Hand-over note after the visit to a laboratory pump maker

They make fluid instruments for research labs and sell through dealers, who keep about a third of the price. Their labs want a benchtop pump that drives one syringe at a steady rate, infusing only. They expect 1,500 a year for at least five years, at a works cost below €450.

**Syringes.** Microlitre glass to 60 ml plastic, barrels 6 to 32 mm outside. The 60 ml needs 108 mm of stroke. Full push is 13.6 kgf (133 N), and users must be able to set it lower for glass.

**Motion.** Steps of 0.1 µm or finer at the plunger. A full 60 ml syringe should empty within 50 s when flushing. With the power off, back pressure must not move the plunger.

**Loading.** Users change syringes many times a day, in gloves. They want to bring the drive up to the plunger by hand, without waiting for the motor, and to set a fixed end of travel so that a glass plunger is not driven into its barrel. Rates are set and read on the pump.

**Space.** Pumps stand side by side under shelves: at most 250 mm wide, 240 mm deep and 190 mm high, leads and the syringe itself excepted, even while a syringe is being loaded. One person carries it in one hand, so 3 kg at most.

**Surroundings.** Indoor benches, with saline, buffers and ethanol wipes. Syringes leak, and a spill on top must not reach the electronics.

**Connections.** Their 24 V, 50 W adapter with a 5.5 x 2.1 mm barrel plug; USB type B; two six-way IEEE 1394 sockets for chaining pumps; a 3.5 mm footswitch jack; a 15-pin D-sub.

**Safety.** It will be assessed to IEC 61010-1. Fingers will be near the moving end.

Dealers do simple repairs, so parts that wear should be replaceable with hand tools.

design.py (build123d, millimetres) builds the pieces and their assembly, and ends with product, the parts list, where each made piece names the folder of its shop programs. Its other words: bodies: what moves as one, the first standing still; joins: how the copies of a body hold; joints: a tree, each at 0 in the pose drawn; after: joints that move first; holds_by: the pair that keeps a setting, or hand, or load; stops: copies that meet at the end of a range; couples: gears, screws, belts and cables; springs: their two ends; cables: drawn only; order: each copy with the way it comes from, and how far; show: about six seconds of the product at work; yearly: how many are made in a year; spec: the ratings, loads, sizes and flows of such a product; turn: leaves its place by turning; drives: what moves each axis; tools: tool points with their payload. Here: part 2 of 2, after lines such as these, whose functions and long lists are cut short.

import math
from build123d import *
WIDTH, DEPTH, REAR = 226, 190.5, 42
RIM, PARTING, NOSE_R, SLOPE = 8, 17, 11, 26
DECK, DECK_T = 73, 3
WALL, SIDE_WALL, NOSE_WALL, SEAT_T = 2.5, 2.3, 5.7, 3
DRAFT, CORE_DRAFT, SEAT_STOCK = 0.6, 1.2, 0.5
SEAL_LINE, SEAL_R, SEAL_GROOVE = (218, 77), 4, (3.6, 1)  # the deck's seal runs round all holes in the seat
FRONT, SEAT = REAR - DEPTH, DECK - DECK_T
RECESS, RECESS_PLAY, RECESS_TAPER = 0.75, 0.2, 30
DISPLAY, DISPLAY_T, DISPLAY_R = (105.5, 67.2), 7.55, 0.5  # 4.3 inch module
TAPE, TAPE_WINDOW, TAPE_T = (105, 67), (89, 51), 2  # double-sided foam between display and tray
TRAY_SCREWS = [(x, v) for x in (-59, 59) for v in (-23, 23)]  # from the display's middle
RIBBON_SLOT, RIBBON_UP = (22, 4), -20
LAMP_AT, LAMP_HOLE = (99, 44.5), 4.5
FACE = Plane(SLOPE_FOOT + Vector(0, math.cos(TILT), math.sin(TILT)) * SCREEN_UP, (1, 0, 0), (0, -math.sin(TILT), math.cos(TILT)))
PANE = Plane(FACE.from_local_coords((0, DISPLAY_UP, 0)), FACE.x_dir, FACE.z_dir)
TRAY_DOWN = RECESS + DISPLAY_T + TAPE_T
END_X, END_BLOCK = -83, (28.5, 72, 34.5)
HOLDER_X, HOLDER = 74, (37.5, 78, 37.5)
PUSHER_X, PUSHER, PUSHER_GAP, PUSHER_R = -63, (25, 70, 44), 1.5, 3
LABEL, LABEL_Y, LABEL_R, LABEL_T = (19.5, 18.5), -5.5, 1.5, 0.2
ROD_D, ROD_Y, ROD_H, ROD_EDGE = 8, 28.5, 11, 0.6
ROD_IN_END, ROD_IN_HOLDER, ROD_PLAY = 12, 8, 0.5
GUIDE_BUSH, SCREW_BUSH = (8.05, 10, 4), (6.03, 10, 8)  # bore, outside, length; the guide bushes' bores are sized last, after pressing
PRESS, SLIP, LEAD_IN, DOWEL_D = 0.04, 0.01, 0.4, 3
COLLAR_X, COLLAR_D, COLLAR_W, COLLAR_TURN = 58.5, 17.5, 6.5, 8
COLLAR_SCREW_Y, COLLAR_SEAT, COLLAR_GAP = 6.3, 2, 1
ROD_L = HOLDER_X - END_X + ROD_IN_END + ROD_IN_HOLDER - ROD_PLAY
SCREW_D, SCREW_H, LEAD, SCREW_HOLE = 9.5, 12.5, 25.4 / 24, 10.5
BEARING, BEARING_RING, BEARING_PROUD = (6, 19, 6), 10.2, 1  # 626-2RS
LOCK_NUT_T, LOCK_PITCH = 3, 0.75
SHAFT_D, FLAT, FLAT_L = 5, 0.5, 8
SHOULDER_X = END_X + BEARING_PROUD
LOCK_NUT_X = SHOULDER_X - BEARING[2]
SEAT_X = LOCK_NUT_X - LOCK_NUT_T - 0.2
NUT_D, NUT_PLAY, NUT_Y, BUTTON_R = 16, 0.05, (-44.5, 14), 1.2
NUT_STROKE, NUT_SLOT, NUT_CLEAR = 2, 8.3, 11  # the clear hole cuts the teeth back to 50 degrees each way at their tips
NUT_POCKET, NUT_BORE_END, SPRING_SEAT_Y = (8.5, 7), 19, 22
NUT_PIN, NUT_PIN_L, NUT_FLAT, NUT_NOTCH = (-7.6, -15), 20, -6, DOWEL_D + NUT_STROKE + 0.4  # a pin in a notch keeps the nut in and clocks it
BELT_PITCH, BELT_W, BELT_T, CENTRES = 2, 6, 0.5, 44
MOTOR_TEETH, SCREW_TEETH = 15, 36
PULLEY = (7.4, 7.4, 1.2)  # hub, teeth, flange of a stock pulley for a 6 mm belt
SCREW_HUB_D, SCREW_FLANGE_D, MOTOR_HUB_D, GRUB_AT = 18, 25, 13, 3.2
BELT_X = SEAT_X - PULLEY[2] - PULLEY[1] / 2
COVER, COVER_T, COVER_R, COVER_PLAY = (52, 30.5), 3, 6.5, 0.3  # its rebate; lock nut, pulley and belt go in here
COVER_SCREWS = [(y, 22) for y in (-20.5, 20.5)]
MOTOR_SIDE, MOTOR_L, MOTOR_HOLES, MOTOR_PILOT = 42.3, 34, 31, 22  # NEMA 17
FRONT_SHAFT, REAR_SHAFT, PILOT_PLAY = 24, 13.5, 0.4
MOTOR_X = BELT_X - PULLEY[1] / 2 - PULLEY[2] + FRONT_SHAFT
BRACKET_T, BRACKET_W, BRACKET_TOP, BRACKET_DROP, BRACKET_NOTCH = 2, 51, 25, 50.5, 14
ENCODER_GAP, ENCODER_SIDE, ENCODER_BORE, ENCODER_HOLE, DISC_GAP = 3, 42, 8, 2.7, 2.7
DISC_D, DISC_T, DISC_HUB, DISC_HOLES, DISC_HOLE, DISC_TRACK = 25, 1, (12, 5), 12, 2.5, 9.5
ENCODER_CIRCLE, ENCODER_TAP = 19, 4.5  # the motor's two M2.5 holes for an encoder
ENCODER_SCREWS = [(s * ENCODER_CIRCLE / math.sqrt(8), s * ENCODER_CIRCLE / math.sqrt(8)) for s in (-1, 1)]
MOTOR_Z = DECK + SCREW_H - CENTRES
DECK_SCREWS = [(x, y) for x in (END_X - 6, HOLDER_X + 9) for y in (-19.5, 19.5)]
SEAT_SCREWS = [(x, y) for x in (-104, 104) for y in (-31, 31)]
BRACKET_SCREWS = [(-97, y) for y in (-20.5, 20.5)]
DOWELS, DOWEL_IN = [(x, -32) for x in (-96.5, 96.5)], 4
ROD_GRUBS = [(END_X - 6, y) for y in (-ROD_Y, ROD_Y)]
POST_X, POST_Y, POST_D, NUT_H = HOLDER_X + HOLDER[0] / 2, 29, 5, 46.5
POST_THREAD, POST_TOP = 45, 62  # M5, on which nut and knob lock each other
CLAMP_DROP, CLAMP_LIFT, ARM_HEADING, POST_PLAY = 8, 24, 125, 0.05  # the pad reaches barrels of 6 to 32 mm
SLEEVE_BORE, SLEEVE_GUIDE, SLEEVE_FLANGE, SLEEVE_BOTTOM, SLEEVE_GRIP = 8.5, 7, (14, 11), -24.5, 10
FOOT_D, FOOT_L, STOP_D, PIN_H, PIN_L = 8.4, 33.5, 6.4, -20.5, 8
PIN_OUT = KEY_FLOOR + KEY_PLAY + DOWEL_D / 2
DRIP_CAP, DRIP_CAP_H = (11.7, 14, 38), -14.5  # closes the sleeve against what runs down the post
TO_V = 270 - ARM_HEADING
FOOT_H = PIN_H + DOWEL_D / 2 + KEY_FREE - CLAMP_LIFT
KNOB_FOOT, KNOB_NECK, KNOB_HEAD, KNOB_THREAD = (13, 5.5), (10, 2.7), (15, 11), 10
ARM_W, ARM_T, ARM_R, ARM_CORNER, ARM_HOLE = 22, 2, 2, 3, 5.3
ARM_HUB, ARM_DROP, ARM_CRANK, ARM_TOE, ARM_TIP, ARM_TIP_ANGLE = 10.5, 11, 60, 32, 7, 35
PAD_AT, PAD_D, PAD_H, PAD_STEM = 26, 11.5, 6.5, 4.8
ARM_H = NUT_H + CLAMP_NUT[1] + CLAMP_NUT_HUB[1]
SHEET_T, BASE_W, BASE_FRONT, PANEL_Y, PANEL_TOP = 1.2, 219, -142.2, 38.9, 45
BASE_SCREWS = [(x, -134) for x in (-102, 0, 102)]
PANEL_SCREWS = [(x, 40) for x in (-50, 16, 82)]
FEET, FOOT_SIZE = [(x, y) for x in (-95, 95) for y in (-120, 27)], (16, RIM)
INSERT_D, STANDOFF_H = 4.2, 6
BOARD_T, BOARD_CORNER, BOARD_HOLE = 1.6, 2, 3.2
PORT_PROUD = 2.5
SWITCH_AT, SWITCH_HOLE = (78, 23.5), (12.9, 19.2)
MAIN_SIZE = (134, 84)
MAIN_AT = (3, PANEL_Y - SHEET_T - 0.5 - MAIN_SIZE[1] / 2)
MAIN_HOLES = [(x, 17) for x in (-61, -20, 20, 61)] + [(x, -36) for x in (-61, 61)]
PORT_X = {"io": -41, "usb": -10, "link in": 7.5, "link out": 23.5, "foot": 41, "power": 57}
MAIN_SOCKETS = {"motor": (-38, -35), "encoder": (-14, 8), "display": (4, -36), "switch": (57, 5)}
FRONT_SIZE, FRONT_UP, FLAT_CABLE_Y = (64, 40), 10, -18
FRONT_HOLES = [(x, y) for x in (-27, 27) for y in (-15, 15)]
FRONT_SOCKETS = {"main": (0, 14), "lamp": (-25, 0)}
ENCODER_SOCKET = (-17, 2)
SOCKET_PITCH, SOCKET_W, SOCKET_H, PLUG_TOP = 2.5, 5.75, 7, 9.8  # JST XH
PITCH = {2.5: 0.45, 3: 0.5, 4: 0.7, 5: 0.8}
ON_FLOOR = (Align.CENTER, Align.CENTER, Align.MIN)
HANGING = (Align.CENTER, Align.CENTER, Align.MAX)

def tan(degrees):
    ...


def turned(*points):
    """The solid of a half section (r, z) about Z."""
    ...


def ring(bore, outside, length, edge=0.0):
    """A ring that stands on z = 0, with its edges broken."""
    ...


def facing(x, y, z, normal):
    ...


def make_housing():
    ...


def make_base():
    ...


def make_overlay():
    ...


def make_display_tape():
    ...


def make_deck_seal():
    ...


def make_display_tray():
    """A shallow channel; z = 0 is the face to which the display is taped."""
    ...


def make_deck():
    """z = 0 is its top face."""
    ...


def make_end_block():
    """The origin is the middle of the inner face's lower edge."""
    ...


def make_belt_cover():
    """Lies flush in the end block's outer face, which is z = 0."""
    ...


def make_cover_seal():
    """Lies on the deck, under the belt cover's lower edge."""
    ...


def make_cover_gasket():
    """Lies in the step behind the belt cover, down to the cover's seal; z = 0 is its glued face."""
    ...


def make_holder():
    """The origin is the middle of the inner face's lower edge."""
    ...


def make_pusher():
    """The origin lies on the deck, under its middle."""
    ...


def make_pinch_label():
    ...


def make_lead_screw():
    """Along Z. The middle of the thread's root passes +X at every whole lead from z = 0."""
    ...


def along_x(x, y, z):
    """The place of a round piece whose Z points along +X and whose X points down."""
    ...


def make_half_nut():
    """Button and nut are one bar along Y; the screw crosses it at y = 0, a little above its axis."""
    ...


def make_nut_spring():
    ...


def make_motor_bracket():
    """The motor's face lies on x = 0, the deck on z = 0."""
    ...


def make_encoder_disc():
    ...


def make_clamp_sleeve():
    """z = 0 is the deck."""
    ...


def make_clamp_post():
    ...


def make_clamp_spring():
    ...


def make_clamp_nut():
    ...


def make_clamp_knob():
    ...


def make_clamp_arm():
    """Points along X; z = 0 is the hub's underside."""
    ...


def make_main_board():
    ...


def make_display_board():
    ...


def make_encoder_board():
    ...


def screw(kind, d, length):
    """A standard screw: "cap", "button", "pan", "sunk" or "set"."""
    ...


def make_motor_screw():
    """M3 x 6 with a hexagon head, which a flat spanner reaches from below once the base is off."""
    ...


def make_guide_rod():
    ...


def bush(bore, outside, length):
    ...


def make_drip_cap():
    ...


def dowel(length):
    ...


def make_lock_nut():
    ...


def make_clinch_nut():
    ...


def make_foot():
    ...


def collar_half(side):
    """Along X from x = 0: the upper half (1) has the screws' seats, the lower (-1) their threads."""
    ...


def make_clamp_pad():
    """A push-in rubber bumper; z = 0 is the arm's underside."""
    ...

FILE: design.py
def pulley_r(teeth):
    return teeth * BELT_PITCH / math.tau - BELT_T / 2


def pulley(teeth, hub_d, flange_d):
    """A 2 mm pitch pulley that hangs from its hub's face at z = 0, with two flanges and a set screw toward +X."""
    hub, wide, flange = PULLEY
    with BuildPart() as wheel:
        with BuildSketch(Plane.XY.offset(-hub)):
            Circle(pulley_r(teeth))
            with PolarLocations(pulley_r(teeth) - 0.2, teeth):
                Circle(0.56, mode=Mode.SUBTRACT)
        extrude(amount=-wide - flange)
        Cylinder(hub_d / 2, hub, align=HANGING)
        with Locations((0, 0, flange - hub), (0, 0, -hub - wide)):
            Cylinder(flange_d / 2, flange, align=HANGING)
        Hole(SHAFT_D / 2)
        with Locations(facing(0, 0, -GRUB_AT, (1, 0, 0))):
            Cylinder(1.5, hub_d, align=ON_FLOOR, mode=Mode.SUBTRACT)
    return wheel.part


def make_screw_pulley():
    return pulley(SCREW_TEETH, SCREW_HUB_D, SCREW_FLANGE_D)


def make_motor_pulley():
    return pulley(MOTOR_TEETH, MOTOR_HUB_D, MOTOR_HUB_D)


def make_belt():
    """Round the screw's pulley at the origin and the motor's at +X."""
    big, small = pulley_r(SCREW_TEETH), pulley_r(MOTOR_TEETH)
    lean = math.asin((big - small) / CENTRES)
    out = Vector(math.sin(lean), math.cos(lean))
    with BuildPart() as belt:
        with BuildSketch():
            for more, mode in ((BELT_T, Mode.ADD), (0, Mode.SUBTRACT)):
                a, b = out * (big + more), Vector(CENTRES, 0) + out * (small + more)
                with BuildLine():
                    ThreePointArc(a, (-big - more, 0), (a.X, -a.Y))
                    ThreePointArc(b, (CENTRES + small + more, 0), (b.X, -b.Y))
                    Line(a, b)
                    Line((a.X, -a.Y), (b.X, -b.Y))
                make_face(mode=mode)
            teeth = [out * (big - 0.1) + Vector(out.Y, -out.X) * BELT_PITCH * k for k in range(3, 21)]
            with Locations(*[(p.X, side * p.Y) for p in teeth for side in (-1, 1)]):
                Circle(0.5)
        extrude(amount=BELT_W / 2, both=True)
    return belt.part


def motor_corners():
    return [(x * MOTOR_HOLES / 2, y * MOTOR_HOLES / 2) for x in (-1, 1) for y in (-1, 1)]


def motor_taps():
    """The tapped holes, four in front and the encoder's two at the rear: d, x, y, from z, to z."""
    return [*[(3, x, y, 0, 5) for x, y in motor_corners()], *[(2.5, -y, x, MOTOR_L, MOTOR_L - ENCODER_TAP) for x, y in ENCODER_SCREWS]]


def make_motor():
    """The stator; its front face is z = 0, and the body rises from it."""
    with BuildPart() as motor:
        for z0, z1, corner in ((0, 9, 3.5), (9, MOTOR_L - 10, 6), (MOTOR_L - 10, MOTOR_L, 3.5)):
            with BuildSketch(Plane.XY.offset(z0)) as section:
                Rectangle(MOTOR_SIDE, MOTOR_SIDE)
                chamfer(section.vertices(), corner)
            extrude(amount=z1 - z0)
        Cylinder(MOTOR_PILOT / 2, 2, align=HANGING)
        Hole(SHAFT_D / 2 + 0.03)
        with Locations((0, 0, MOTOR_L / 2)):
            Cylinder(13, MOTOR_L - 16, mode=Mode.SUBTRACT)
        for d, x, y, z0, z1 in motor_taps():
            with Locations((x, y, (z0 + z1) / 2)):
                Cylinder(d / 2, abs(z1 - z0), mode=Mode.SUBTRACT)
        with Locations(*[(x, y, MOTOR_L - 2.5) for x, y in motor_corners()]):  # the sunk heads of its tie screws
            Cylinder(3.1, 2.5, align=ON_FLOOR, mode=Mode.SUBTRACT)
            Cylinder(2.75, 2, align=ON_FLOOR)
    return motor.part


def make_motor_rotor():
    with BuildPart() as rotor:
        with Locations((0, 0, -FRONT_SHAFT)):
            Cylinder(SHAFT_D / 2 - SLIP / 2, FRONT_SHAFT + MOTOR_L + REAR_SHAFT, align=ON_FLOOR)
        with Locations((0, 0, MOTOR_L / 2)):
            Cylinder(12.8, MOTOR_L - 16.2)
        for z, align in ((-5, Align.MAX), (MOTOR_L + 2, Align.MIN)):
            with Locations((SHAFT_D / 2 - FLAT, 0, z)):
                Box(2, SHAFT_D, FRONT_SHAFT, align=(Align.MIN, Align.CENTER, align), mode=Mode.SUBTRACT)
    return rotor.part


def make_display():
    with BuildPart() as display:
        Box(*DISPLAY, DISPLAY_T, align=ON_FLOOR)
        fillet(display.edges().filter_by(Axis.Z), DISPLAY_R)
    return display.part


def make_lamp_holder():
    """A bezel whose slit skirt snaps in behind the wall."""
    r, behind = LAMP_HOLE / 2 - 0.05, -WALL - 0.05
    with BuildPart() as holder:
        add(turned((1.5, 1), (2.2, 1), (2.7, 0.5), (2.7, 0), (r, 0), (r, behind), (r + 0.35, behind), (r - 0.05, -5), (1.9, -5), (1.9, -2.4), (1.5, -2.4)))
        with Locations(Pos(0, 0, -1), Pos(0, 0, -1) * Rot(0, 0, 90)):
            Box(2 * LAMP_HOLE, 0.8, 5, align=HANGING, mode=Mode.SUBTRACT)
    return holder.part


def make_run_lamp():
    with BuildPart() as lamp:
        Cylinder(1.9, 1, align=ON_FLOOR)
        Cylinder(1.5, 3.66, align=ON_FLOOR)
        with Locations((0, 0, 3.66)):
            Sphere(1.5)
        with GridLocations(2.5, 0, 2, 1):
            Box(0.5, 0.5, 4, align=HANGING)
    return lamp.part


def make_main_switch():
    with BuildPart() as switch:
        Box(21, 15, 2, align=ON_FLOOR)
        Box(19, 12.7, 11, align=HANGING)
        with BuildSketch(Plane.XZ):
            Polygon((-8.3, 2), (8.3, 2), (8.3, 5.1), (0, 3.1), (-8.3, 3.1), align=None)
        extrude(amount=5, both=True)
        with BuildSketch(Plane.XZ):  # the catches behind the panel
            Polygon((-10, -SHEET_T), (-9.5, -6), (9.5, -6), (10, -SHEET_T), align=None)
        extrude(amount=2, both=True)
        with Locations((-3.5, 0, -11), (3.5, 0, -11)):
            Box(0.8, 4.8, 6.1, align=HANGING)
    return switch.part


def port(width, height, length, mouth):
    """A socket that lies on the board (z = 0) at its edge (y = 0), open toward +Y."""
    with BuildPart() as socket:
        with Locations((0, PORT_PROUD, 0)):
            Box(width, length, height, align=(Align.CENTER, Align.MAX, Align.MIN))
        extrude(Plane.XZ.offset(-PORT_PROUD) * mouth, amount=8, mode=Mode.SUBTRACT)
    return socket.part


def make_usb_socket():  # USB type B
    return port(12, 11, 16.5, Polygon((-4.2, 1.6), (4.2, 1.6), (4.2, 7.9), (2.8, 9.4), (-2.8, 9.4), (-4.2, 7.9), align=None) - Pos(0, 5.5) * Rectangle(5.6, 3.2))


def make_link_socket():  # IEEE 1394, six positions
    return port(12.4, 6.4, 16, Polygon((-5.6, 0.5), (3.8, 0.5), (5.6, 2), (5.6, 4.4), (3.8, 5.9), (-5.6, 5.9), align=None) - Pos(-0.5, 3.2) * Rectangle(6.6, 1.7))


def make_power_socket():  # barrel 5.5 x 2.1
    return port(9, 11, 14.4, Pos(0, 6.5) * (Circle(3.2) - Circle(1)))


def make_footswitch_socket():  # 3.5 mm jack
    with BuildPart() as socket:
        Box(12, 11, 5, align=(Align.CENTER, Align.MAX, Align.MIN))
        with Locations(facing(0, 0, 2.5, (0, 1, 0))):
            Cylinder(3, 3, align=ON_FLOOR)
            Hole(1.8, 9)
    return socket.part


def make_io_socket():  # D-sub, 15 pins, posts 33.3 apart
    face = Plane.XZ.offset(-0.4).shift_origin((0, 0.4, 6.3))
    with BuildPart() as socket:
        with Locations((0, 0.4, 0)):
            Box(39.2, 12.7, 12.5, align=(Align.CENTER, Align.MAX, Align.MIN))
        with BuildSketch(face) as shell:
            Trapezoid(25.4, 7.9, 80, rotation=180)
            fillet(shell.vertices(), 2)
            with Locations(*[(2.77 * (k - 3.5), 1.42) for k in range(8)], *[(2.77 * (k - 3), -1.42) for k in range(7)]):
                Circle(0.55, mode=Mode.SUBTRACT)
            with GridLocations(33.3, 0, 2, 1):
                RegularPolygon(2.4, 6, major_radius=False)
                Circle(1.3, mode=Mode.SUBTRACT)
        extrude(amount=-6)
    return socket.part


def plug_shape(pins, tight=0.0):
    """A plug's section, with the two ribs that key it."""
    span = (pins - 1) * SOCKET_PITCH
    with BuildSketch() as section:
        Rectangle(span + 3.2 + tight, 4.1 + tight)
        with Locations((-span / 2, 2.4), (span / 2, 2.4)):
            Rectangle(0.8, 0.95)
    return section.sketch


def socket(pins):
    with BuildPart() as header:
        Box((pins - 1) * SOCKET_PITCH + 4.9, SOCKET_W, SOCKET_H, align=ON_FLOOR)
        extrude(Plane.XY.offset(2) * plug_shape(pins), amount=SOCKET_H, mode=Mode.SUBTRACT)
    return header.part


def plug(pins):
    with BuildPart() as housing:
        extrude(Plane.XY.offset(2) * plug_shape(pins, PRESS), amount=PLUG_TOP - 2)
        with Locations((0, 0, PLUG_TOP)):
            Box((pins - 1) * SOCKET_PITCH + 4.8, 4.1 + PRESS, 1, align=HANGING)
    return housing.part


# ---------------------------------------------------------------- places

SCREW_Z, ROD_Z = DECK + SCREW_H, DECK + ROD_H
UP, DOWN, LEFT, RIGHT, FORE, AFT = (0, 0, 1), (0, 0, -1), (-1, 0, 0), (1, 0, 0), (0, -1, 0), (0, 1, 0)
at_face = FACE.location
at_tray = PANE.location * Pos(0, 0, -TRAY_DOWN)
at_front_board = at_tray * Pos(0, FRONT_UP, -STANDOFF_H) * Rot(0, 180, 0)
at_main_board = Pos(*MAIN_AT, RIM + STANDOFF_H)
at_motor = along_x(MOTOR_X, 0, MOTOR_Z)
at_encoder = at_motor * Pos(0, 0, MOTOR_L + ENCODER_GAP) * Rot(0, 0, 90)
at_disc = at_motor * Pos(0, 0, MOTOR_L + ENCODER_GAP + BOARD_T + DISC_GAP)
at_screw_pulley = Plane((SEAT_X - sum(PULLEY), 0, SCREW_Z), DOWN, LEFT).location
at_motor_pulley = at_motor * Pos(0, 0, sum(PULLEY) - FRONT_SHAFT)
at_collar = Pos(COLLAR_X, -ROD_Y, ROD_Z) * Rot(COLLAR_TURN, 0, 0)
at_cover = Plane((END_X - END_BLOCK[0], 0, DECK), FORE, LEFT).location
at_post = Pos(POST_X, POST_Y, DECK)
at_arm = at_post * Rot(0, 0, ARM_HEADING) * Pos(0, 0, ARM_H)
at_port = {name: at_main_board * Pos(x, MAIN_SIZE[1] / 2, BOARD_T) for name, x in PORT_X.items()}
at_main = {name: at_main_board * Pos(x, y, BOARD_T) for name, (x, y) in MAIN_SOCKETS.items()}
at_front = {name: at_front_board * Pos(x, y, BOARD_T) for name, (x, y) in FRONT_SOCKETS.items()}
at_sockets = {2: [at_main["switch"], at_front["lamp"]],
              4: [at_main["motor"]],
              5: [at_main["encoder"], at_encoder * Pos(*ENCODER_SOCKET, BOARD_T) * Rot(0, 0, 90)],
              12: [at_main["display"], at_front["main"]]}
at_bearing = along_x(LOCK_NUT_X, 0, SCREW_Z)
at_lamp = at_face * Pos(*LAMP_AT)
at_switch = Plane((SWITCH_AT[0], PANEL_Y, SWITCH_AT[1]), UP, AFT).location


def grub(z):
    """A 4 mm set screw whose tip stands on the flat of a 5 mm shaft."""
    return facing(SHAFT_D / 2 - FLAT + 4, 0, z, RIGHT)


if __name__ == "__main__":
    rod, guide_bush, foot, clinch_nut, motor_screw = make_guide_rod(), bush(*GUIDE_BUSH), make_foot(), make_clinch_nut(), make_motor_screw()
    standoff, board_spacer, block_dowel, link_socket = ring(3, INSERT_D, STANDOFF_H), ring(ENCODER_HOLE, 6, ENCODER_GAP), dowel(10), make_link_socket()
    pan_6, pan_8, sunk, collar_screw, encoder_screw = screw("pan", 3, 6), screw("pan", 3, 8), screw("sunk", 3, 10), screw("cap", 2.5, 6), screw("button", 2.5, 8)
    seat_screw, bracket_screw, case_screw, grub_3, grub_4 = screw("cap", 4, 16), screw("cap", 4, 12), screw("button", 3, 8), screw("set", 3, 4), screw("set", 4, 6)
    sockets, plugs = {n: socket(n) for n in at_sockets}, {n: plug(n) for n in at_sockets}
    assembly = Compound(children=[
        Location() * make_housing(),  # Housing-1
        Location() * make_base(),  # Base-1
        at_face * Pos(0, 0, -RECESS) * make_overlay(),  # Overlay-1
        at_tray * make_display_tape(),  # Display tape-1
        at_tray * Pos(0, 0, TAPE_T) * make_display(),  # Display-1
        at_tray * make_display_tray(),  # Display tray-1
        at_lamp * make_lamp_holder(),  # Lamp holder-1
        at_lamp * Pos(0, 0, -3.4) * make_run_lamp(),  # Run lamp-1
        Pos(0, 0, SEAT - SEAL_GROOVE[1]) * make_deck_seal(),  # Deck seal-1
        Pos(0, 0, DECK) * make_deck(),  # Deck-1
        Pos(END_X, 0, DECK) * make_end_block(),  # End block-1
        at_cover * make_belt_cover(),  # Belt cover-1
        Pos(END_X - END_BLOCK[0] + COVER_T / 2, 0, DECK) * make_cover_seal(),  # Cover seal-1
        at_cover * Pos(0, 0, -COVER_T - SEAL_GROOVE[1]) * make_cover_gasket(),  # Cover gasket-1
        Pos(HOLDER_X, 0, DECK) * make_holder(),  # Holder-1
        *[along_x(END_X - ROD_IN_END, y, ROD_Z) * rod for y in (-ROD_Y, ROD_Y)],  # Guide rod
        along_x(0, 0, SCREW_Z) * make_lead_screw(),  # Lead screw-1
        along_x(HOLDER_X, 0, SCREW_Z) * bush(*SCREW_BUSH),  # Screw bush-1
        at_bearing * ring(BEARING[0], BEARING_RING, BEARING[2]),  # Bearing inner-1
        at_bearing * ring(BEARING_RING + 0.4, BEARING[1], BEARING[2]),  # Bearing outer-1
        along_x(LOCK_NUT_X - LOCK_NUT_T, 0, SCREW_Z) * make_lock_nut(),  # Lock nut-1
        Pos(PUSHER_X, 0, DECK) * make_pusher(),  # Pusher-1
        Pos(PUSHER_X, LABEL_Y, DECK + PUSHER_GAP + PUSHER[2]) * make_pinch_label(),  # Pinch label-1
        *[along_x(PUSHER_X + x, y, ROD_Z) * guide_bush for x in (-PUSHER[0] / 2, PUSHER[0] / 2 - GUIDE_BUSH[2]) for y in (-ROD_Y, ROD_Y)],  # Guide bush
        Pos(PUSHER_X, 0, ROD_Z) * make_half_nut(),  # Half nut-1
        facing(PUSHER_X, SPRING_SEAT_Y, ROD_Z, FORE) * make_nut_spring(),  # Nut spring-1
        Pos(PUSHER_X + NUT_PIN[0], NUT_PIN[1], DECK + PUSHER_GAP) * dowel(NUT_PIN_L),  # Nut pin-1
        at_collar * collar_half(1),  # Stop collar-1
        at_collar * collar_half(-1),  # Collar base-1
        *[at_collar * Pos(COLLAR_W / 2, y, COLLAR_SEAT) * collar_screw for y in (-COLLAR_SCREW_Y, COLLAR_SCREW_Y)],  # Collar screw
        at_post * make_clamp_sleeve(),  # Clamp sleeve-1
        at_post * facing(PIN_OUT, -PIN_L / 2, PIN_H, AFT) * dowel(PIN_L),  # Parking pin-1
        at_post * Pos(0, 0, DRIP_CAP_H) * make_drip_cap(),  # Drip cap-1
        at_post * Pos(0, 0, FOOT_H + FOOT_L) * make_clamp_spring(),  # Clamp spring-1
        at_post * Rot(0, 0, ARM_HEADING) * make_clamp_post(),  # Clamp post-1
        at_post * Pos(0, 0, NUT_H) * make_clamp_nut(),  # Clamp nut-1
        at_arm * make_clamp_arm(),  # Clamp arm-1
        at_arm * Pos(PAD_AT, 0, -ARM_DROP) * make_clamp_pad(),  # Clamp pad-1
        at_arm * Pos(0, 0, ARM_T) * make_clamp_knob(),  # Clamp knob-1
        Pos(MOTOR_X, 0, SEAT) * make_motor_bracket(),  # Motor bracket-1
        at_motor * make_motor(),  # Motor-1
        at_motor * make_motor_rotor(),  # Motor rotor-1
        at_motor_pulley * make_motor_pulley(),  # Motor pulley-1
        at_screw_pulley * make_screw_pulley(),  # Screw pulley-1
        along_x(BELT_X, 0, SCREW_Z) * make_belt(),  # Belt-1
        at_disc * make_encoder_disc(),  # Encoder disc-1
        at_encoder * make_encoder_board(),  # Encoder board-1
        *[at_encoder * Pos(x, y, -ENCODER_GAP) * board_spacer for x, y in ENCODER_SCREWS],  # Board spacer
        at_main_board * make_main_board(),  # Main board-1
        at_front_board * make_display_board(),  # Display board-1
        at_port["io"] * make_io_socket(),  # IO socket-1
        at_port["usb"] * make_usb_socket(),  # USB socket-1
        *[at_port[name] * link_socket for name in ("link in", "link out")],  # Link socket
        at_port["foot"] * make_footswitch_socket(),  # Footswitch socket-1
        at_port["power"] * make_power_socket(),  # Power socket-1
        at_switch * make_main_switch(),  # Main switch-1
        *[place * sockets[2] for place in at_sockets[2]],  # Header 2
        *[place * sockets[4] for place in at_sockets[4]],  # Header 4
        *[place * sockets[5] for place in at_sockets[5]],  # Header 5
        *[place * sockets[12] for place in at_sockets[12]],  # Header 12
        *[place * plugs[2] for place in at_sockets[2]],  # Plug 2
        *[place * plugs[4] for place in at_sockets[4]],  # Plug 4
        *[place * plugs[5] for place in at_sockets[5]],  # Plug 5
        *[place * plugs[12] for place in at_sockets[12]],  # Plug 12
        *[Pos(x, y, RIM) * foot for x, y in FEET],  # Foot
        *[facing(x, y, RIM - 3.5, DOWN) * pan_8 for x, y in FEET],  # Foot screw
        *[Pos(x, y, RIM + SHEET_T) * clinch_nut for x, y in FEET],  # Clinch nut
        *[facing(x, PANEL_Y - SHEET_T, z, FORE) * clinch_nut for x, z in PANEL_SCREWS],  # Clinch nut
        *[at_main_board * Pos(x, y, -STANDOFF_H) * standoff for x, y in MAIN_HOLES],  # Standoff
        *[at_front_board * Pos(x, y, -STANDOFF_H) * standoff for x, y in FRONT_HOLES],  # Standoff
        *[at_main_board * Pos(x, y, BOARD_T) * pan_6 for x, y in MAIN_HOLES],  # Board screw
        *[at_front_board * Pos(x, y, BOARD_T) * pan_6 for x, y in FRONT_HOLES],  # Board screw
        *[at_tray * facing(x, v, -SHEET_T, DOWN) * pan_6 for x, v in TRAY_SCREWS],  # Tray screw
        *[at_encoder * Pos(x, y, BOARD_T) * encoder_screw for x, y in ENCODER_SCREWS],  # Encoder screw
        *[facing(x, y, RIM, DOWN) * case_screw for x, y in BASE_SCREWS],  # Case screw
        *[facing(x, REAR - (z - PARTING) * tan(DRAFT), z, AFT) * case_screw for x, z in PANEL_SCREWS],  # Case screw
        *[facing(x, y, SEAT, DOWN) * sunk for x, y in DECK_SCREWS],  # Deck screw
        *[at_cover * Pos(y, z) * sunk for y, z in COVER_SCREWS],  # Cover screw
        *[facing(x, y, SEAT - SEAT_T, DOWN) * seat_screw for x, y in SEAT_SCREWS],  # Seat screw
        *[facing(x, y, SEAT - BRACKET_T, DOWN) * bracket_screw for x, y in BRACKET_SCREWS],  # Bracket screw
        *[at_motor * facing(x, y, -BRACKET_T, DOWN) * motor_screw for x, y in motor_corners()],  # Motor screw
        *[Pos(x, y, DECK + DOWEL_IN - 10) * block_dowel for x, y in DOWELS],  # Dowel
        *[facing(x, y, ROD_Z - ROD_D / 2 - 6, DOWN) * grub_4 for x, y in ROD_GRUBS],  # Rod set screw
        at_screw_pulley * grub(-GRUB_AT) * grub_3,  # Set screw-1
        at_motor_pulley * grub(-GRUB_AT) * grub_3,  # Set screw-2
        at_disc * grub(DISC_T + DISC_HUB[1] / 2) * grub_3,  # Set screw-3
    ])


def copies(name, first, last=None):
    return [f"{name}-{k}" for k in (range(1, first + 1) if last is None else range(first, last + 1))]


def made(folder, material, finish, **more):
    return {"folder": folder, "material": material, "finish": finish, **more}


def bought(name, finish, grams, **more):
    return {"bought": name, "finish": finish, "grams": grams, **more}


def thread(male, d, start, end, pitch=None):
    return {"male": male, "d": d, "pitch": pitch or PITCH[d], "from": list(start), "to": list(end)}


def put(names, way=None, travel=20, **more):
    step = {"put": [names] if isinstance(names, str) else names}
    return {**step, "from": list(way), "travel": travel, **more} if way else {**step, **more}


def point(place, x=0, y=0, z=0):
    return [round(v, 2) for v in (place * Pos(x, y, z)).position]


def cable(d, finish, *stations):
    return {"d": d, "finish": finish, "through": [["frame", list(at), list(way)] for at, way in stations]}


OUT, IN = [round(v, 4) for v in FACE.z_dir], [round(-v, 4) for v in FACE.z_dir]
UPHILL = [round(v, 4) for v in FACE.y_dir]
BLACK, ANODISED, SILVER, STEEL = "#1d1d1f paint", "#141416 anodised", "#b9bab6 paint", "stainless steel"
STEPPER = "stepper motor NEMA 17 x 34, 0.9 degrees, 1.2 A, 0.22 N m, shafts 24 and 13.5, two M2.5 encoder holes on a 19 circle at the rear, with leads"

COLLAR = "two-piece clamp collar, bore 8"
BACK, FORWARD = SHOULDER_X - PUSHER_X + PUSHER[0] / 2, HOLDER_X - COLLAR_W - PUSHER_X - PUSHER[0] / 2
COLLAR_RANGE = [PUSHER_X + PUSHER[0] / 2 - COLLAR_X, HOLDER_X - COLLAR_W - COLLAR_X]
STROKE, PER_MM, BACK_OFF = 108, -360 / LEAD, 90  # the stroke of a 60 ml syringe; degrees of the screw for 1 mm, and back after a stall

product = {
    "name": "Benchtop syringe pump",
    "yearly": 1500,
    "pieces": {
        "Housing": made("housing", "aluminium A380", SILVER),
        "Base": made("base", "steel DC01", "zinc steel"),
        "Deck": made("deck", "aluminium 6061-T6", SILVER),
        "Overlay": made("overlay", "PC", "#38373d plastic"),
        "Display tape": made("display_tape", "foam", "black foam"),
        "Deck seal": made("deck_seal", "foam", "black foam"),
        "Cover seal": made("cover_seal", "foam", "black foam"),
        "Cover gasket": made("cover_gasket", "foam", "black foam"),
        "Display tray": made("display_tray", "steel DC01", "zinc steel"),
        "End block": made("end_block", "aluminium 6061-T6", ANODISED),
        "Belt cover": made("belt_cover", "aluminium 6061-T6", ANODISED),
        "Holder": made("holder", "aluminium 6061-T6", ANODISED),
        "Pusher": made("pusher", "aluminium 6061-T6", ANODISED),
        "Pinch label": made("pinch_label", "PET", "#f0cc14 plastic"),
        "Lead screw": made("lead_screw", "stainless steel 303", STEEL, threads=[thread(True, 6, (0, 0, SEAT_X), (0, 0, LOCK_NUT_X + 0.6), LOCK_PITCH)]),
        "Half nut": made("half_nut", "brass C360", "brass"),
        "Nut spring": made("nut_spring", "spring steel", "zinc steel"),
        "Motor bracket": made("motor_bracket", "steel DC01", "zinc steel"),
        "Encoder disc": made("encoder_disc", "aluminium 6061-T6", "aluminium"),
        "Clamp sleeve": made("clamp_sleeve", "stainless steel 303", STEEL),
        "Clamp post": made("clamp_post", "stainless steel 420", STEEL, threads=[thread(True, POST_D, (0, 0, POST_TOP), (0, 0, POST_THREAD))]),
        "Clamp spring": made("clamp_spring", "spring steel", "zinc steel"),
        "Clamp nut": made("clamp_nut", "aluminium 6061-T6", ANODISED, threads=[thread(False, POST_D, (0, 0, 0), (0, 0, ARM_H - NUT_H))]),
        "Clamp arm": made("clamp_arm", "structural steel S355", BLACK),
        "Clamp knob": made("clamp_knob", "stainless steel 303", STEEL, threads=[thread(False, POST_D, (0, 0, 0), (0, 0, KNOB_THREAD))]),
        "Main board": made("main_board", "FR4", "green"),
        "Display board": made("display_board", "FR4", "green"),
        "Encoder board": made("encoder_board", "FR4", "green"),
        "Motor": bought(STEPPER, "blackened steel", 175, threads=[thread(False, d, (x, y, z0), (x, y, z1)) for d, x, y, z0, z1 in motor_taps()]),
        "Motor rotor": bought(STEPPER, "steel", 45),
        "Motor pulley": bought("timing pulley 2GT, 15 teeth, for 6 mm belt, bore 5, 16 long", "aluminium", 3.5, material="aluminium", threads=[thread(False, 3, (MOTOR_HUB_D / 2, 0, -GRUB_AT), (SHAFT_D / 2, 0, -GRUB_AT))]),
        "Screw pulley": bought("timing pulley 2GT, 36 teeth, for 6 mm belt, bore 5, 16 long", "aluminium", 14, material="aluminium", threads=[thread(False, 3, (SCREW_HUB_D / 2, 0, -GRUB_AT), (SHAFT_D / 2, 0, -GRUB_AT))]),
        "Belt": bought("timing belt 140-2GT-6, glass cord", "black rubber", 1, material="rubber"),
        # The bearing is the 2RS type, with a rubber seal on each side
        "Bearing inner": {"bought": "BEARING 626"},
        "Bearing outer": {"bought": "BEARING 626"},
        "Guide rod": bought(f"hardened and ground stainless linear shaft 8 h6 x {ROD_L}, chamfered", STEEL, 69, material="stainless steel 420"),
        "Guide bush": bought("oil-filled sintered bronze bush 8 x 10 x 4", "bronze", 0.8, material="sintered bronze"),
        "Screw bush": bought("oil-filled sintered bronze bush 6 x 10 x 8", "bronze", 2.7, material="sintered bronze"),
        "Stop collar": bought(COLLAR, "aluminium", 1.3, material="aluminium"),
        "Collar base": bought(COLLAR, "aluminium", 1.4, material="aluminium", threads=[thread(False, 2.5, (COLLAR_W / 2, y, -COLLAR_GAP / 2), (COLLAR_W / 2, y, -6)) for y in (-COLLAR_SCREW_Y, COLLAR_SCREW_Y)]),
        "Drip cap": bought("push-on rubber end cap for 12 mm tube, 38 long", "black rubber", 2.2, material="rubber"),
        "Clamp pad": bought("push-in rubber bumper 11.5 x 6.5", "black rubber", 0.6, material="rubber"),
        "Foot": bought("recessed rubber foot 16 x 8 with steel washer", "black rubber", 2, material="rubber"),
        "Display": bought("4.3 inch TFT display 480 x 272, SPI, resistive touch, 3.3 V, 0.7 W", "#10151f plastic", 70, material="glass"),
        "Run lamp": {"bought": "LED 3", "finish": "#1d3326 plastic"},
        "Lamp holder": bought("snap-in holder for a 3 mm LED", "black plastic", 0.1, material="PA6"),
        "Main switch": {"bought": "SWITCH rocker", "finish": "black plastic"},
        "IO socket": bought("D-sub 15 socket, right angle", "steel", 10),
        "USB socket": bought("USB type B socket, right angle", "steel", 3.5),
        "Link socket": bought("IEEE 1394 socket, 6 positions, right angle", "steel", 2.5),
        "Footswitch socket": bought("3.5 mm jack socket, right angle", "black plastic", 1),
        "Power socket": bought("DC barrel socket 5.5 x 2.1, 24 V 5 A", "black plastic", 1.5),
        **{f"Header {n}": bought(f"JST XH header, {n} pins, 3 A", "white plastic", 0.12 * n, material="PA6") for n in at_sockets},
        **{f"Plug {n}": bought(f"JST XH plug, {n} pins, 3 A", "white plastic", 0.12 * n, material="PA6") for n in at_sockets},
        "Board spacer": bought("nylon spacer 2.7 x 6 x 3", "white plastic", 0.1, material="PA6"),
        "Lock nut": {"bought": "ISO4035 M6x0.75"},
        "Clinch nut": {"bought": "CLINCH M3"},
        "Standoff": {"bought": "STANDOFF M3x6"},
        "Dowel": {"bought": "ISO2338 3x10"},
        "Parking pin": {"bought": "ISO2338 3x8"},
        "Nut pin": {"bought": "ISO2338 3x20"},
        "Collar screw": {"bought": "ISO4762 M2.5x6", "finish": "blackened steel"},
        "Foot screw": {"bought": "ISO7045 M3x8"},
        "Encoder screw": {"bought": "ISO7380 M2.5x8"},
        "Board screw": {"bought": "ISO7045 M3x6"},
        "Tray screw": {"bought": "ISO7045 M3x6"},
        "Case screw": {"bought": "ISO7380 M3x8"},
        "Deck screw": {"bought": "ISO10642 M3x10"},
        "Cover screw": {"bought": "ISO10642 M3x10", "finish": "blackened steel"},
        "Seat screw": {"bought": "ISO4762 M4x16"},
        "Bracket screw": {"bought": "ISO4762 M4x12"},
        "Motor screw": {"bought": "ISO4017 M3x6"},
        "Rod set screw": {"bought": "ISO4026 M4x6"},
        "Set screw": {"bought": "ISO4026 M3x4"},
    },
    "bodies": {
        "frame": ["Housing-1"],
        "pusher": ["Pusher-1", "Pinch label-1", "Nut pin-1", "Nut spring-1", *copies("Guide bush", 4)],
        "half nut": ["Half nut-1"],
        "screw": ["Lead screw-1", "Bearing inner-1", "Lock nut-1", "Screw pulley-1", "Set screw-1"],
        "rotor": ["Motor rotor-1", "Motor pulley-1", "Encoder disc-1", "Set screw-2", "Set screw-3"],
        "collar": ["Stop collar-1", "Collar base-1", *copies("Collar screw", 2)],
        "clamp": ["Clamp post-1", "Clamp nut-1", "Clamp arm-1", "Clamp pad-1", "Clamp knob-1"],
    },
    # The lock nut and all set screws also have threadlocker, and nuts and standoffs are clinched where "press" stands
    # Neutral-curing silicone seals both blocks' feet to the deck, rods and bearing in the end block, the cover gasket's ends and the lamp holder
    "joins": [
        ["Overlay-1", "Housing-1", "glue"], ["Overlay-1", "Display-1", "glue"], ["Display tape-1", "Display-1", "glue"], ["Display tape-1", "Display tray-1", "glue"],
        ["Deck seal-1", "Housing-1", "glue"], ["Cover seal-1", "Deck-1", "glue"], ["Cover gasket-1", "End block-1", "glue"], ["Pinch label-1", "Pusher-1", "glue"],
        ["Lamp holder-1", "Housing-1", "snap"], ["Run lamp-1", "Lamp holder-1", "press"],
        # Once pressed in, each pair of guide bushes is roller-burnished in line to its drawn bore, +0.01 / 0, before the half nut goes in
        *[[copy, "Pusher-1", "press"] for copy in copies("Guide bush", 4)],
        ["Screw bush-1", "Holder-1", "press"], ["Clamp sleeve-1", "Holder-1", "press"], ["Parking pin-1", "Clamp sleeve-1", "press"],
        ["Dowel-1", "End block-1", "press"], ["Dowel-2", "Holder-1", "press"],
        ["Bearing outer-1", "End block-1", "press"], ["Nut pin-1", "Pusher-1", "press"], ["Drip cap-1", "Clamp sleeve-1", "press"],
        ["Clamp pad-1", "Clamp arm-1", "snap"], ["Main switch-1", "Base-1", "snap"],
        *[[insert, "Base-1", "press"] for insert in copies("Clinch nut", 7) + copies("Standoff", 6)],
        *[[insert, "Display tray-1", "press"] for insert in copies("Standoff", 7, 10)],
        *[[part, "Main board-1", "solder"] for part in ("IO socket-1", "USB socket-1", *copies("Link socket", 2), "Footswitch socket-1", "Power socket-1", "Header 2-1", "Header 4-1", "Header 5-1", "Header 12-1")],
        ["Header 2-2", "Display board-1", "solder"], ["Header 12-2", "Display board-1", "solder"], ["Header 5-2", "Encoder board-1", "solder"],
        *[[f"Plug {n}-{k + 1}", f"Header {n}-{k + 1}", "press"] for n, places in at_sockets.items() for k in range(len(places))],
    ],
    "joints": [
        {"name": "pusher", "type": "slide", "on": "frame", "moves": "pusher", "at": [PUSHER_X, 0, SCREW_Z], "axis": RIGHT, "range": [BACK + 0.2, FORWARD - 0.2], "after": {"collar": COLLAR_RANGE[1]}},
        # The screw itself turns without end; its range is the pusher's travel
        {"name": "screw", "type": "hinge", "on": "frame", "moves": "screw", "at": [END_X, 0, SCREW_Z], "axis": RIGHT, "range": [(FORWARD - 0.2) * PER_MM, (BACK + 0.2) * PER_MM], "after": {"collar": COLLAR_RANGE[1]}},
        {"name": "motor", "type": "hinge", "on": "frame", "moves": "rotor", "at": [MOTOR_X, 0, MOTOR_Z], "axis": RIGHT},
        {"name": "release", "type": "slide", "on": "pusher", "moves": "half nut", "at": [PUSHER_X, 0, ROD_Z], "axis": AFT, "range": [0, NUT_STROKE]},
        {"name": "collar", "type": "slide", "on": "frame", "moves": "collar", "at": [COLLAR_X, -ROD_Y, ROD_Z], "axis": RIGHT, "range": COLLAR_RANGE, "holds_by": ["Stop collar-1", "Guide rod-1"]},
        # The arm swings, all round, only at the top of its lift, and drops keyed over the V or where it parks; the range is from parked to the V
        {"name": "clamp", "type": "turn-slide", "on": "frame", "moves": "clamp", "at": [POST_X, POST_Y, DECK + HOLDER[2]], "axis": UP, "range": {"slide": [-CLAMP_DROP, CLAMP_LIFT], "turn": [0, TO_V]}, "after": {"clamp.slide": CLAMP_LIFT, "clamp.turn": TO_V}},
    ],
    "stops": [
        {"joint": "release", "at": 0, "between": ["Half nut-1", "Lead screw-1"]},
        {"joint": "clamp.slide", "at": CLAMP_LIFT, "between": ["Clamp post-1", "Clamp sleeve-1"]},
        {"joint": "collar", "at": COLLAR_RANGE[1], "between": ["Stop collar-1", "Holder-1"]},
    ],
    "couples": [
        {"follows": "pusher", "drive": "screw", "ratio": -LEAD / 360, "between": ["Half nut-1", "Lead screw-1"]},
        {"follows": "motor", "drive": "screw", "ratio": SCREW_TEETH / MOTOR_TEETH, "between": ["Motor pulley-1", "Screw pulley-1"], "belt": "Belt-1"},
    ],
    "springs": [
        {"copy": "Nut spring-1", "from": ["pusher", [PUSHER_X, SPRING_SEAT_Y, ROD_Z]], "to": ["half nut", [PUSHER_X, NUT_Y[1] - NUT_POCKET[1], ROD_Z]]},
        {"copy": "Clamp spring-1", "from": ["clamp", [POST_X, POST_Y, DECK + FOOT_H + FOOT_L]], "to": ["frame", [POST_X, POST_Y, DECK + HOLDER[2] - SLEEVE_GUIDE]]},
    ],
    # Full force is calibrated to stall at 150 N (190 N on the bearing). After a stall the processor backs the screw off a quarter turn, which frees the button.
    # 150 rpm is 159 mm a minute.
    "drives": [{"joint": "screw", "by": ["Motor-1", "Motor rotor-1"], "rated": 0.22, "peak": 0.25, "speed": 900, "brake": False}],
    "tools": [{"on": "Pusher-1", "at": [PUSHER_X + PUSHER[0] / 2, 0, DECK + 38], "payload_kg": 13.6}],
    # Rails: 24 V, 2 A from the external 50 W adapter, by the power socket, a 2 A fuse, the main switch and a diode;
    #        5 V, 1 A from the converter on the main board; 3.3 V, 0.5 A from a regulator on each board.
    # Motor: up to 0.65 A a phase from the stepper driver on 24 V, by four leads to the motor header. There is no brake: the screw locks itself.
    # Encoder: 3.3 V and two analogue channels to the processor's converter, by the five-core cable, whose plug fits no other header.
    # Display, touch panel and stop key: 5 V and SPI by the twelve-core ribbon; 3.3 V and the backlight from the display board, by the display's own flat cable.
    # Run lamp: two leads from the display board. The stop key is on the screen and disables the driver through the processor; the main switch, on two leads, cuts all power.
    "cables": [
        cable(3, "black rubber", ((MOTOR_X + MOTOR_L - 5, -MOTOR_SIDE / 2, MOTOR_Z), FORE), ((-40, -34, 50), (0.7, 0, 0.7)), ((-21, -34, 61), RIGHT), ((-9, -36, 50), DOWN), ((-21, -39, 39), LEFT),
              (point(at_main["motor"], z=PLUG_TOP), DOWN)),
        cable(2.5, "grey plastic", (point(at_sockets[5][1], z=PLUG_TOP), RIGHT), ((12, -14, 48), RIGHT), ((26, -2, 48), AFT), ((10, 10, 45), LEFT), (point(at_main["encoder"], z=PLUG_TOP), DOWN)),
        cable(1.2, "grey plastic", (point(at_main["display"], z=PLUG_TOP), UP), ((9, -29, 46), UP), ((9, -38, 60), FORE), ((7, -48, 45), DOWN), ((4, -56, 24), (0, -0.5, -0.85)), (point(at_front["main"], z=PLUG_TOP), OUT)),
        cable(0.3, "#c8862a plastic", (point(at_tray, y=RIBBON_UP), IN), (point(at_tray, y=RIBBON_UP + 1, z=-5), IN), (point(at_front_board, y=FLAT_CABLE_Y, z=BOARD_T + 1), UPHILL)),
        *[cable(1, finish, (point(at_lamp, x=side * SOCKET_PITCH / 2, z=-7.4), IN), ((85 + side, -56 + side, 42 - side), (-0.8, -0.3, -0.5)), ((45, -70, 17 - side), LEFT),
                (point(at_front["lamp"], x=side * SOCKET_PITCH / 2, z=PLUG_TOP), OUT)) for side, finish in ((-1, "red plastic"), (1, "black plastic"))],
        *[cable(1.6, "red plastic", (point(at_switch, x=side * 3.5, z=-17.1), FORE), ((73 - side * 2, 6 - side * 2, 35 + side * 3), (-0.7, -0.4, 0.5)), (point(at_main["switch"], x=-side * SOCKET_PITCH / 2, z=PLUG_TOP), DOWN)) for side in (-1, 1)],
    ],
    "order": [
        {"group": "carriage", "steps": [
            put("Pusher-1"), put(copies("Guide bush", 2), LEFT), put(copies("Guide bush", 3, 4), RIGHT), put("Nut spring-1", FORE, 70), put("Half nut-1", FORE, 70),
            put("Nut pin-1", DOWN, 25), put("Pinch label-1", UP)]},
        {"group": "drive end", "steps": [
            put("End block-1"), put("Dowel-1", DOWN), put(["Bearing inner-1", "Bearing outer-1"], RIGHT), put("Lead screw-1", RIGHT, 35), put("Lock nut-1", LEFT, 30),
            put("Screw pulley-1", LEFT, 30), put("Set screw-1", DOWN, 25), put(copies("Guide rod", 2), RIGHT), put(copies("Rod set screw", 2), DOWN)]},
        {"group": "collar", "steps": [put(["Stop collar-1", "Collar base-1"]), put(copies("Collar screw", 2), [round(v, 4) for v in Plane(at_collar).z_dir])]},
        {"group": "post", "steps": [put("Clamp sleeve-1"), put("Clamp spring-1", DOWN, 60), put("Clamp post-1", DOWN, 90), put("Parking pin-1", FORE)]},
        {"group": "holder", "steps": [put("Holder-1"), put("Screw bush-1", LEFT), put("Dowel-2", DOWN), put("@post", DOWN, 70)]},
        {"group": "encoder", "steps": [put("Encoder board-1"), put("Header 5-2", RIGHT)]},
        {"group": "motor", "steps": [
            put(["Motor-1", "Motor rotor-1"]), put("Motor pulley-1", LEFT), put("Set screw-2", DOWN), put(copies("Board spacer", 2), RIGHT), put("@encoder", RIGHT),
            put(copies("Encoder screw", 2), RIGHT), put("Encoder disc-1", RIGHT), put("Set screw-3", DOWN), put("Plug 5-2", RIGHT)]},
        {"group": "mechanism", "steps": [
            put("@carriage"), put("@drive end", LEFT, 165, aside={"Half nut-1": [0, NUT_STROKE, 0]}), put("@collar", RIGHT, 30), put("@holder", RIGHT),
            put("Deck-1", DOWN, 50), put(copies("Deck screw", 4), DOWN), put("Motor bracket-1", DOWN, 45), put(copies("Bracket screw", 2), DOWN),
            # The belt is fed down through the deck from the open pocket; the motor is then pulled down in its slots with 30 N, and its screws are tightened
            put("@motor", RIGHT, 30), put(copies("Motor screw", 4), LEFT), put("Belt-1", in_place="threaded"), put("Cover seal-1", LEFT), put("Cover gasket-1", LEFT), put("Belt cover-1", LEFT), put(copies("Cover screw", 2), LEFT)]},
        {"group": "display board", "steps": [put("Display board-1"), put(["Header 2-2", "Header 12-2"], IN)]},
        {"group": "tray", "steps": [put("Display tray-1"), put(copies("Standoff", 7, 10), OUT), put("@display board", IN), put(copies("Board screw", 7, 10), IN),
                                    put("Display tape-1", OUT), put("Display-1", OUT)]},
        {"group": "main board", "steps": [
            put("Main board-1"), put(["IO socket-1", "USB socket-1", *copies("Link socket", 2), "Footswitch socket-1", "Power socket-1", "Header 2-1", "Header 4-1", "Header 5-1", "Header 12-1"], UP)]},
        {"group": "base", "steps": [
            put("Base-1"), put(copies("Clinch nut", 4), UP), put(copies("Clinch nut", 5, 7), FORE), put(copies("Standoff", 6), DOWN), put(copies("Foot", 4), DOWN), put(copies("Foot screw", 4), DOWN),
            put("@main board", path=[[0, -10, 0], [0, 0, 40]]), put(copies("Board screw", 6), UP), put("Main switch-1", AFT, 25), put(["Plug 2-1", "Plug 4-1", "Plug 5-1", "Plug 12-1"], UP)]},
        put("Housing-1"), put("Deck seal-1", UP), put("@mechanism", UP, 60), put(copies("Seat screw", 4), DOWN, 70), put("Drip cap-1", DOWN, 60),
        put("@tray", IN, 60), put(copies("Tray screw", 4), IN, 50), put("Lamp holder-1", OUT), put("Run lamp-1", IN, 70), put(["Plug 2-2", "Plug 12-2"], IN),
        put("@base", DOWN, 45), put(copies("Case screw", 3), DOWN), put(copies("Case screw", 4, 6), AFT), put("Overlay-1", OUT),
        {"group": "arm", "steps": [put("Clamp arm-1"), put("Clamp pad-1", DOWN)]},
        put("Clamp nut-1", UP), put("@arm", UP, 30), put("Clamp knob-1", UP),
    ],
    "show": [
        {"move": {"clamp.slide": CLAMP_LIFT}, "seconds": 0.6},
        {"move": {"clamp.turn": TO_V}, "seconds": 0.7},
        {"move": {"clamp.slide": 10, "release": NUT_STROKE}, "seconds": 0.5},
        {"move": {"release": 0, "collar": COLLAR_RANGE[1]}, "seconds": 0.5},
        {"light": True, "seconds": 0.2},
        {"move": {"screw": STROKE * PER_MM}, "seconds": 3.2, "steady": True},
        {"move": {"screw": STROKE * PER_MM + BACK_OFF}, "seconds": 0.3},
    ],
    # "watts" is the adapter's rating; the pump takes about 5 W at full current. No piece is wetted.
    "spec": {"size": [WIDTH, None, 150], "grams": 2660, "volts": 24, "watts": 50, "mates": [["Motor bracket-1", "NEMA 17"]],
             "work": [{"drive": "screw", "by": "motor", "out": "pusher", "travel": STROKE, "newtons": 133, "rated": 220}], "loads": [{"joint": "pusher", "newtons": 133}]},
}
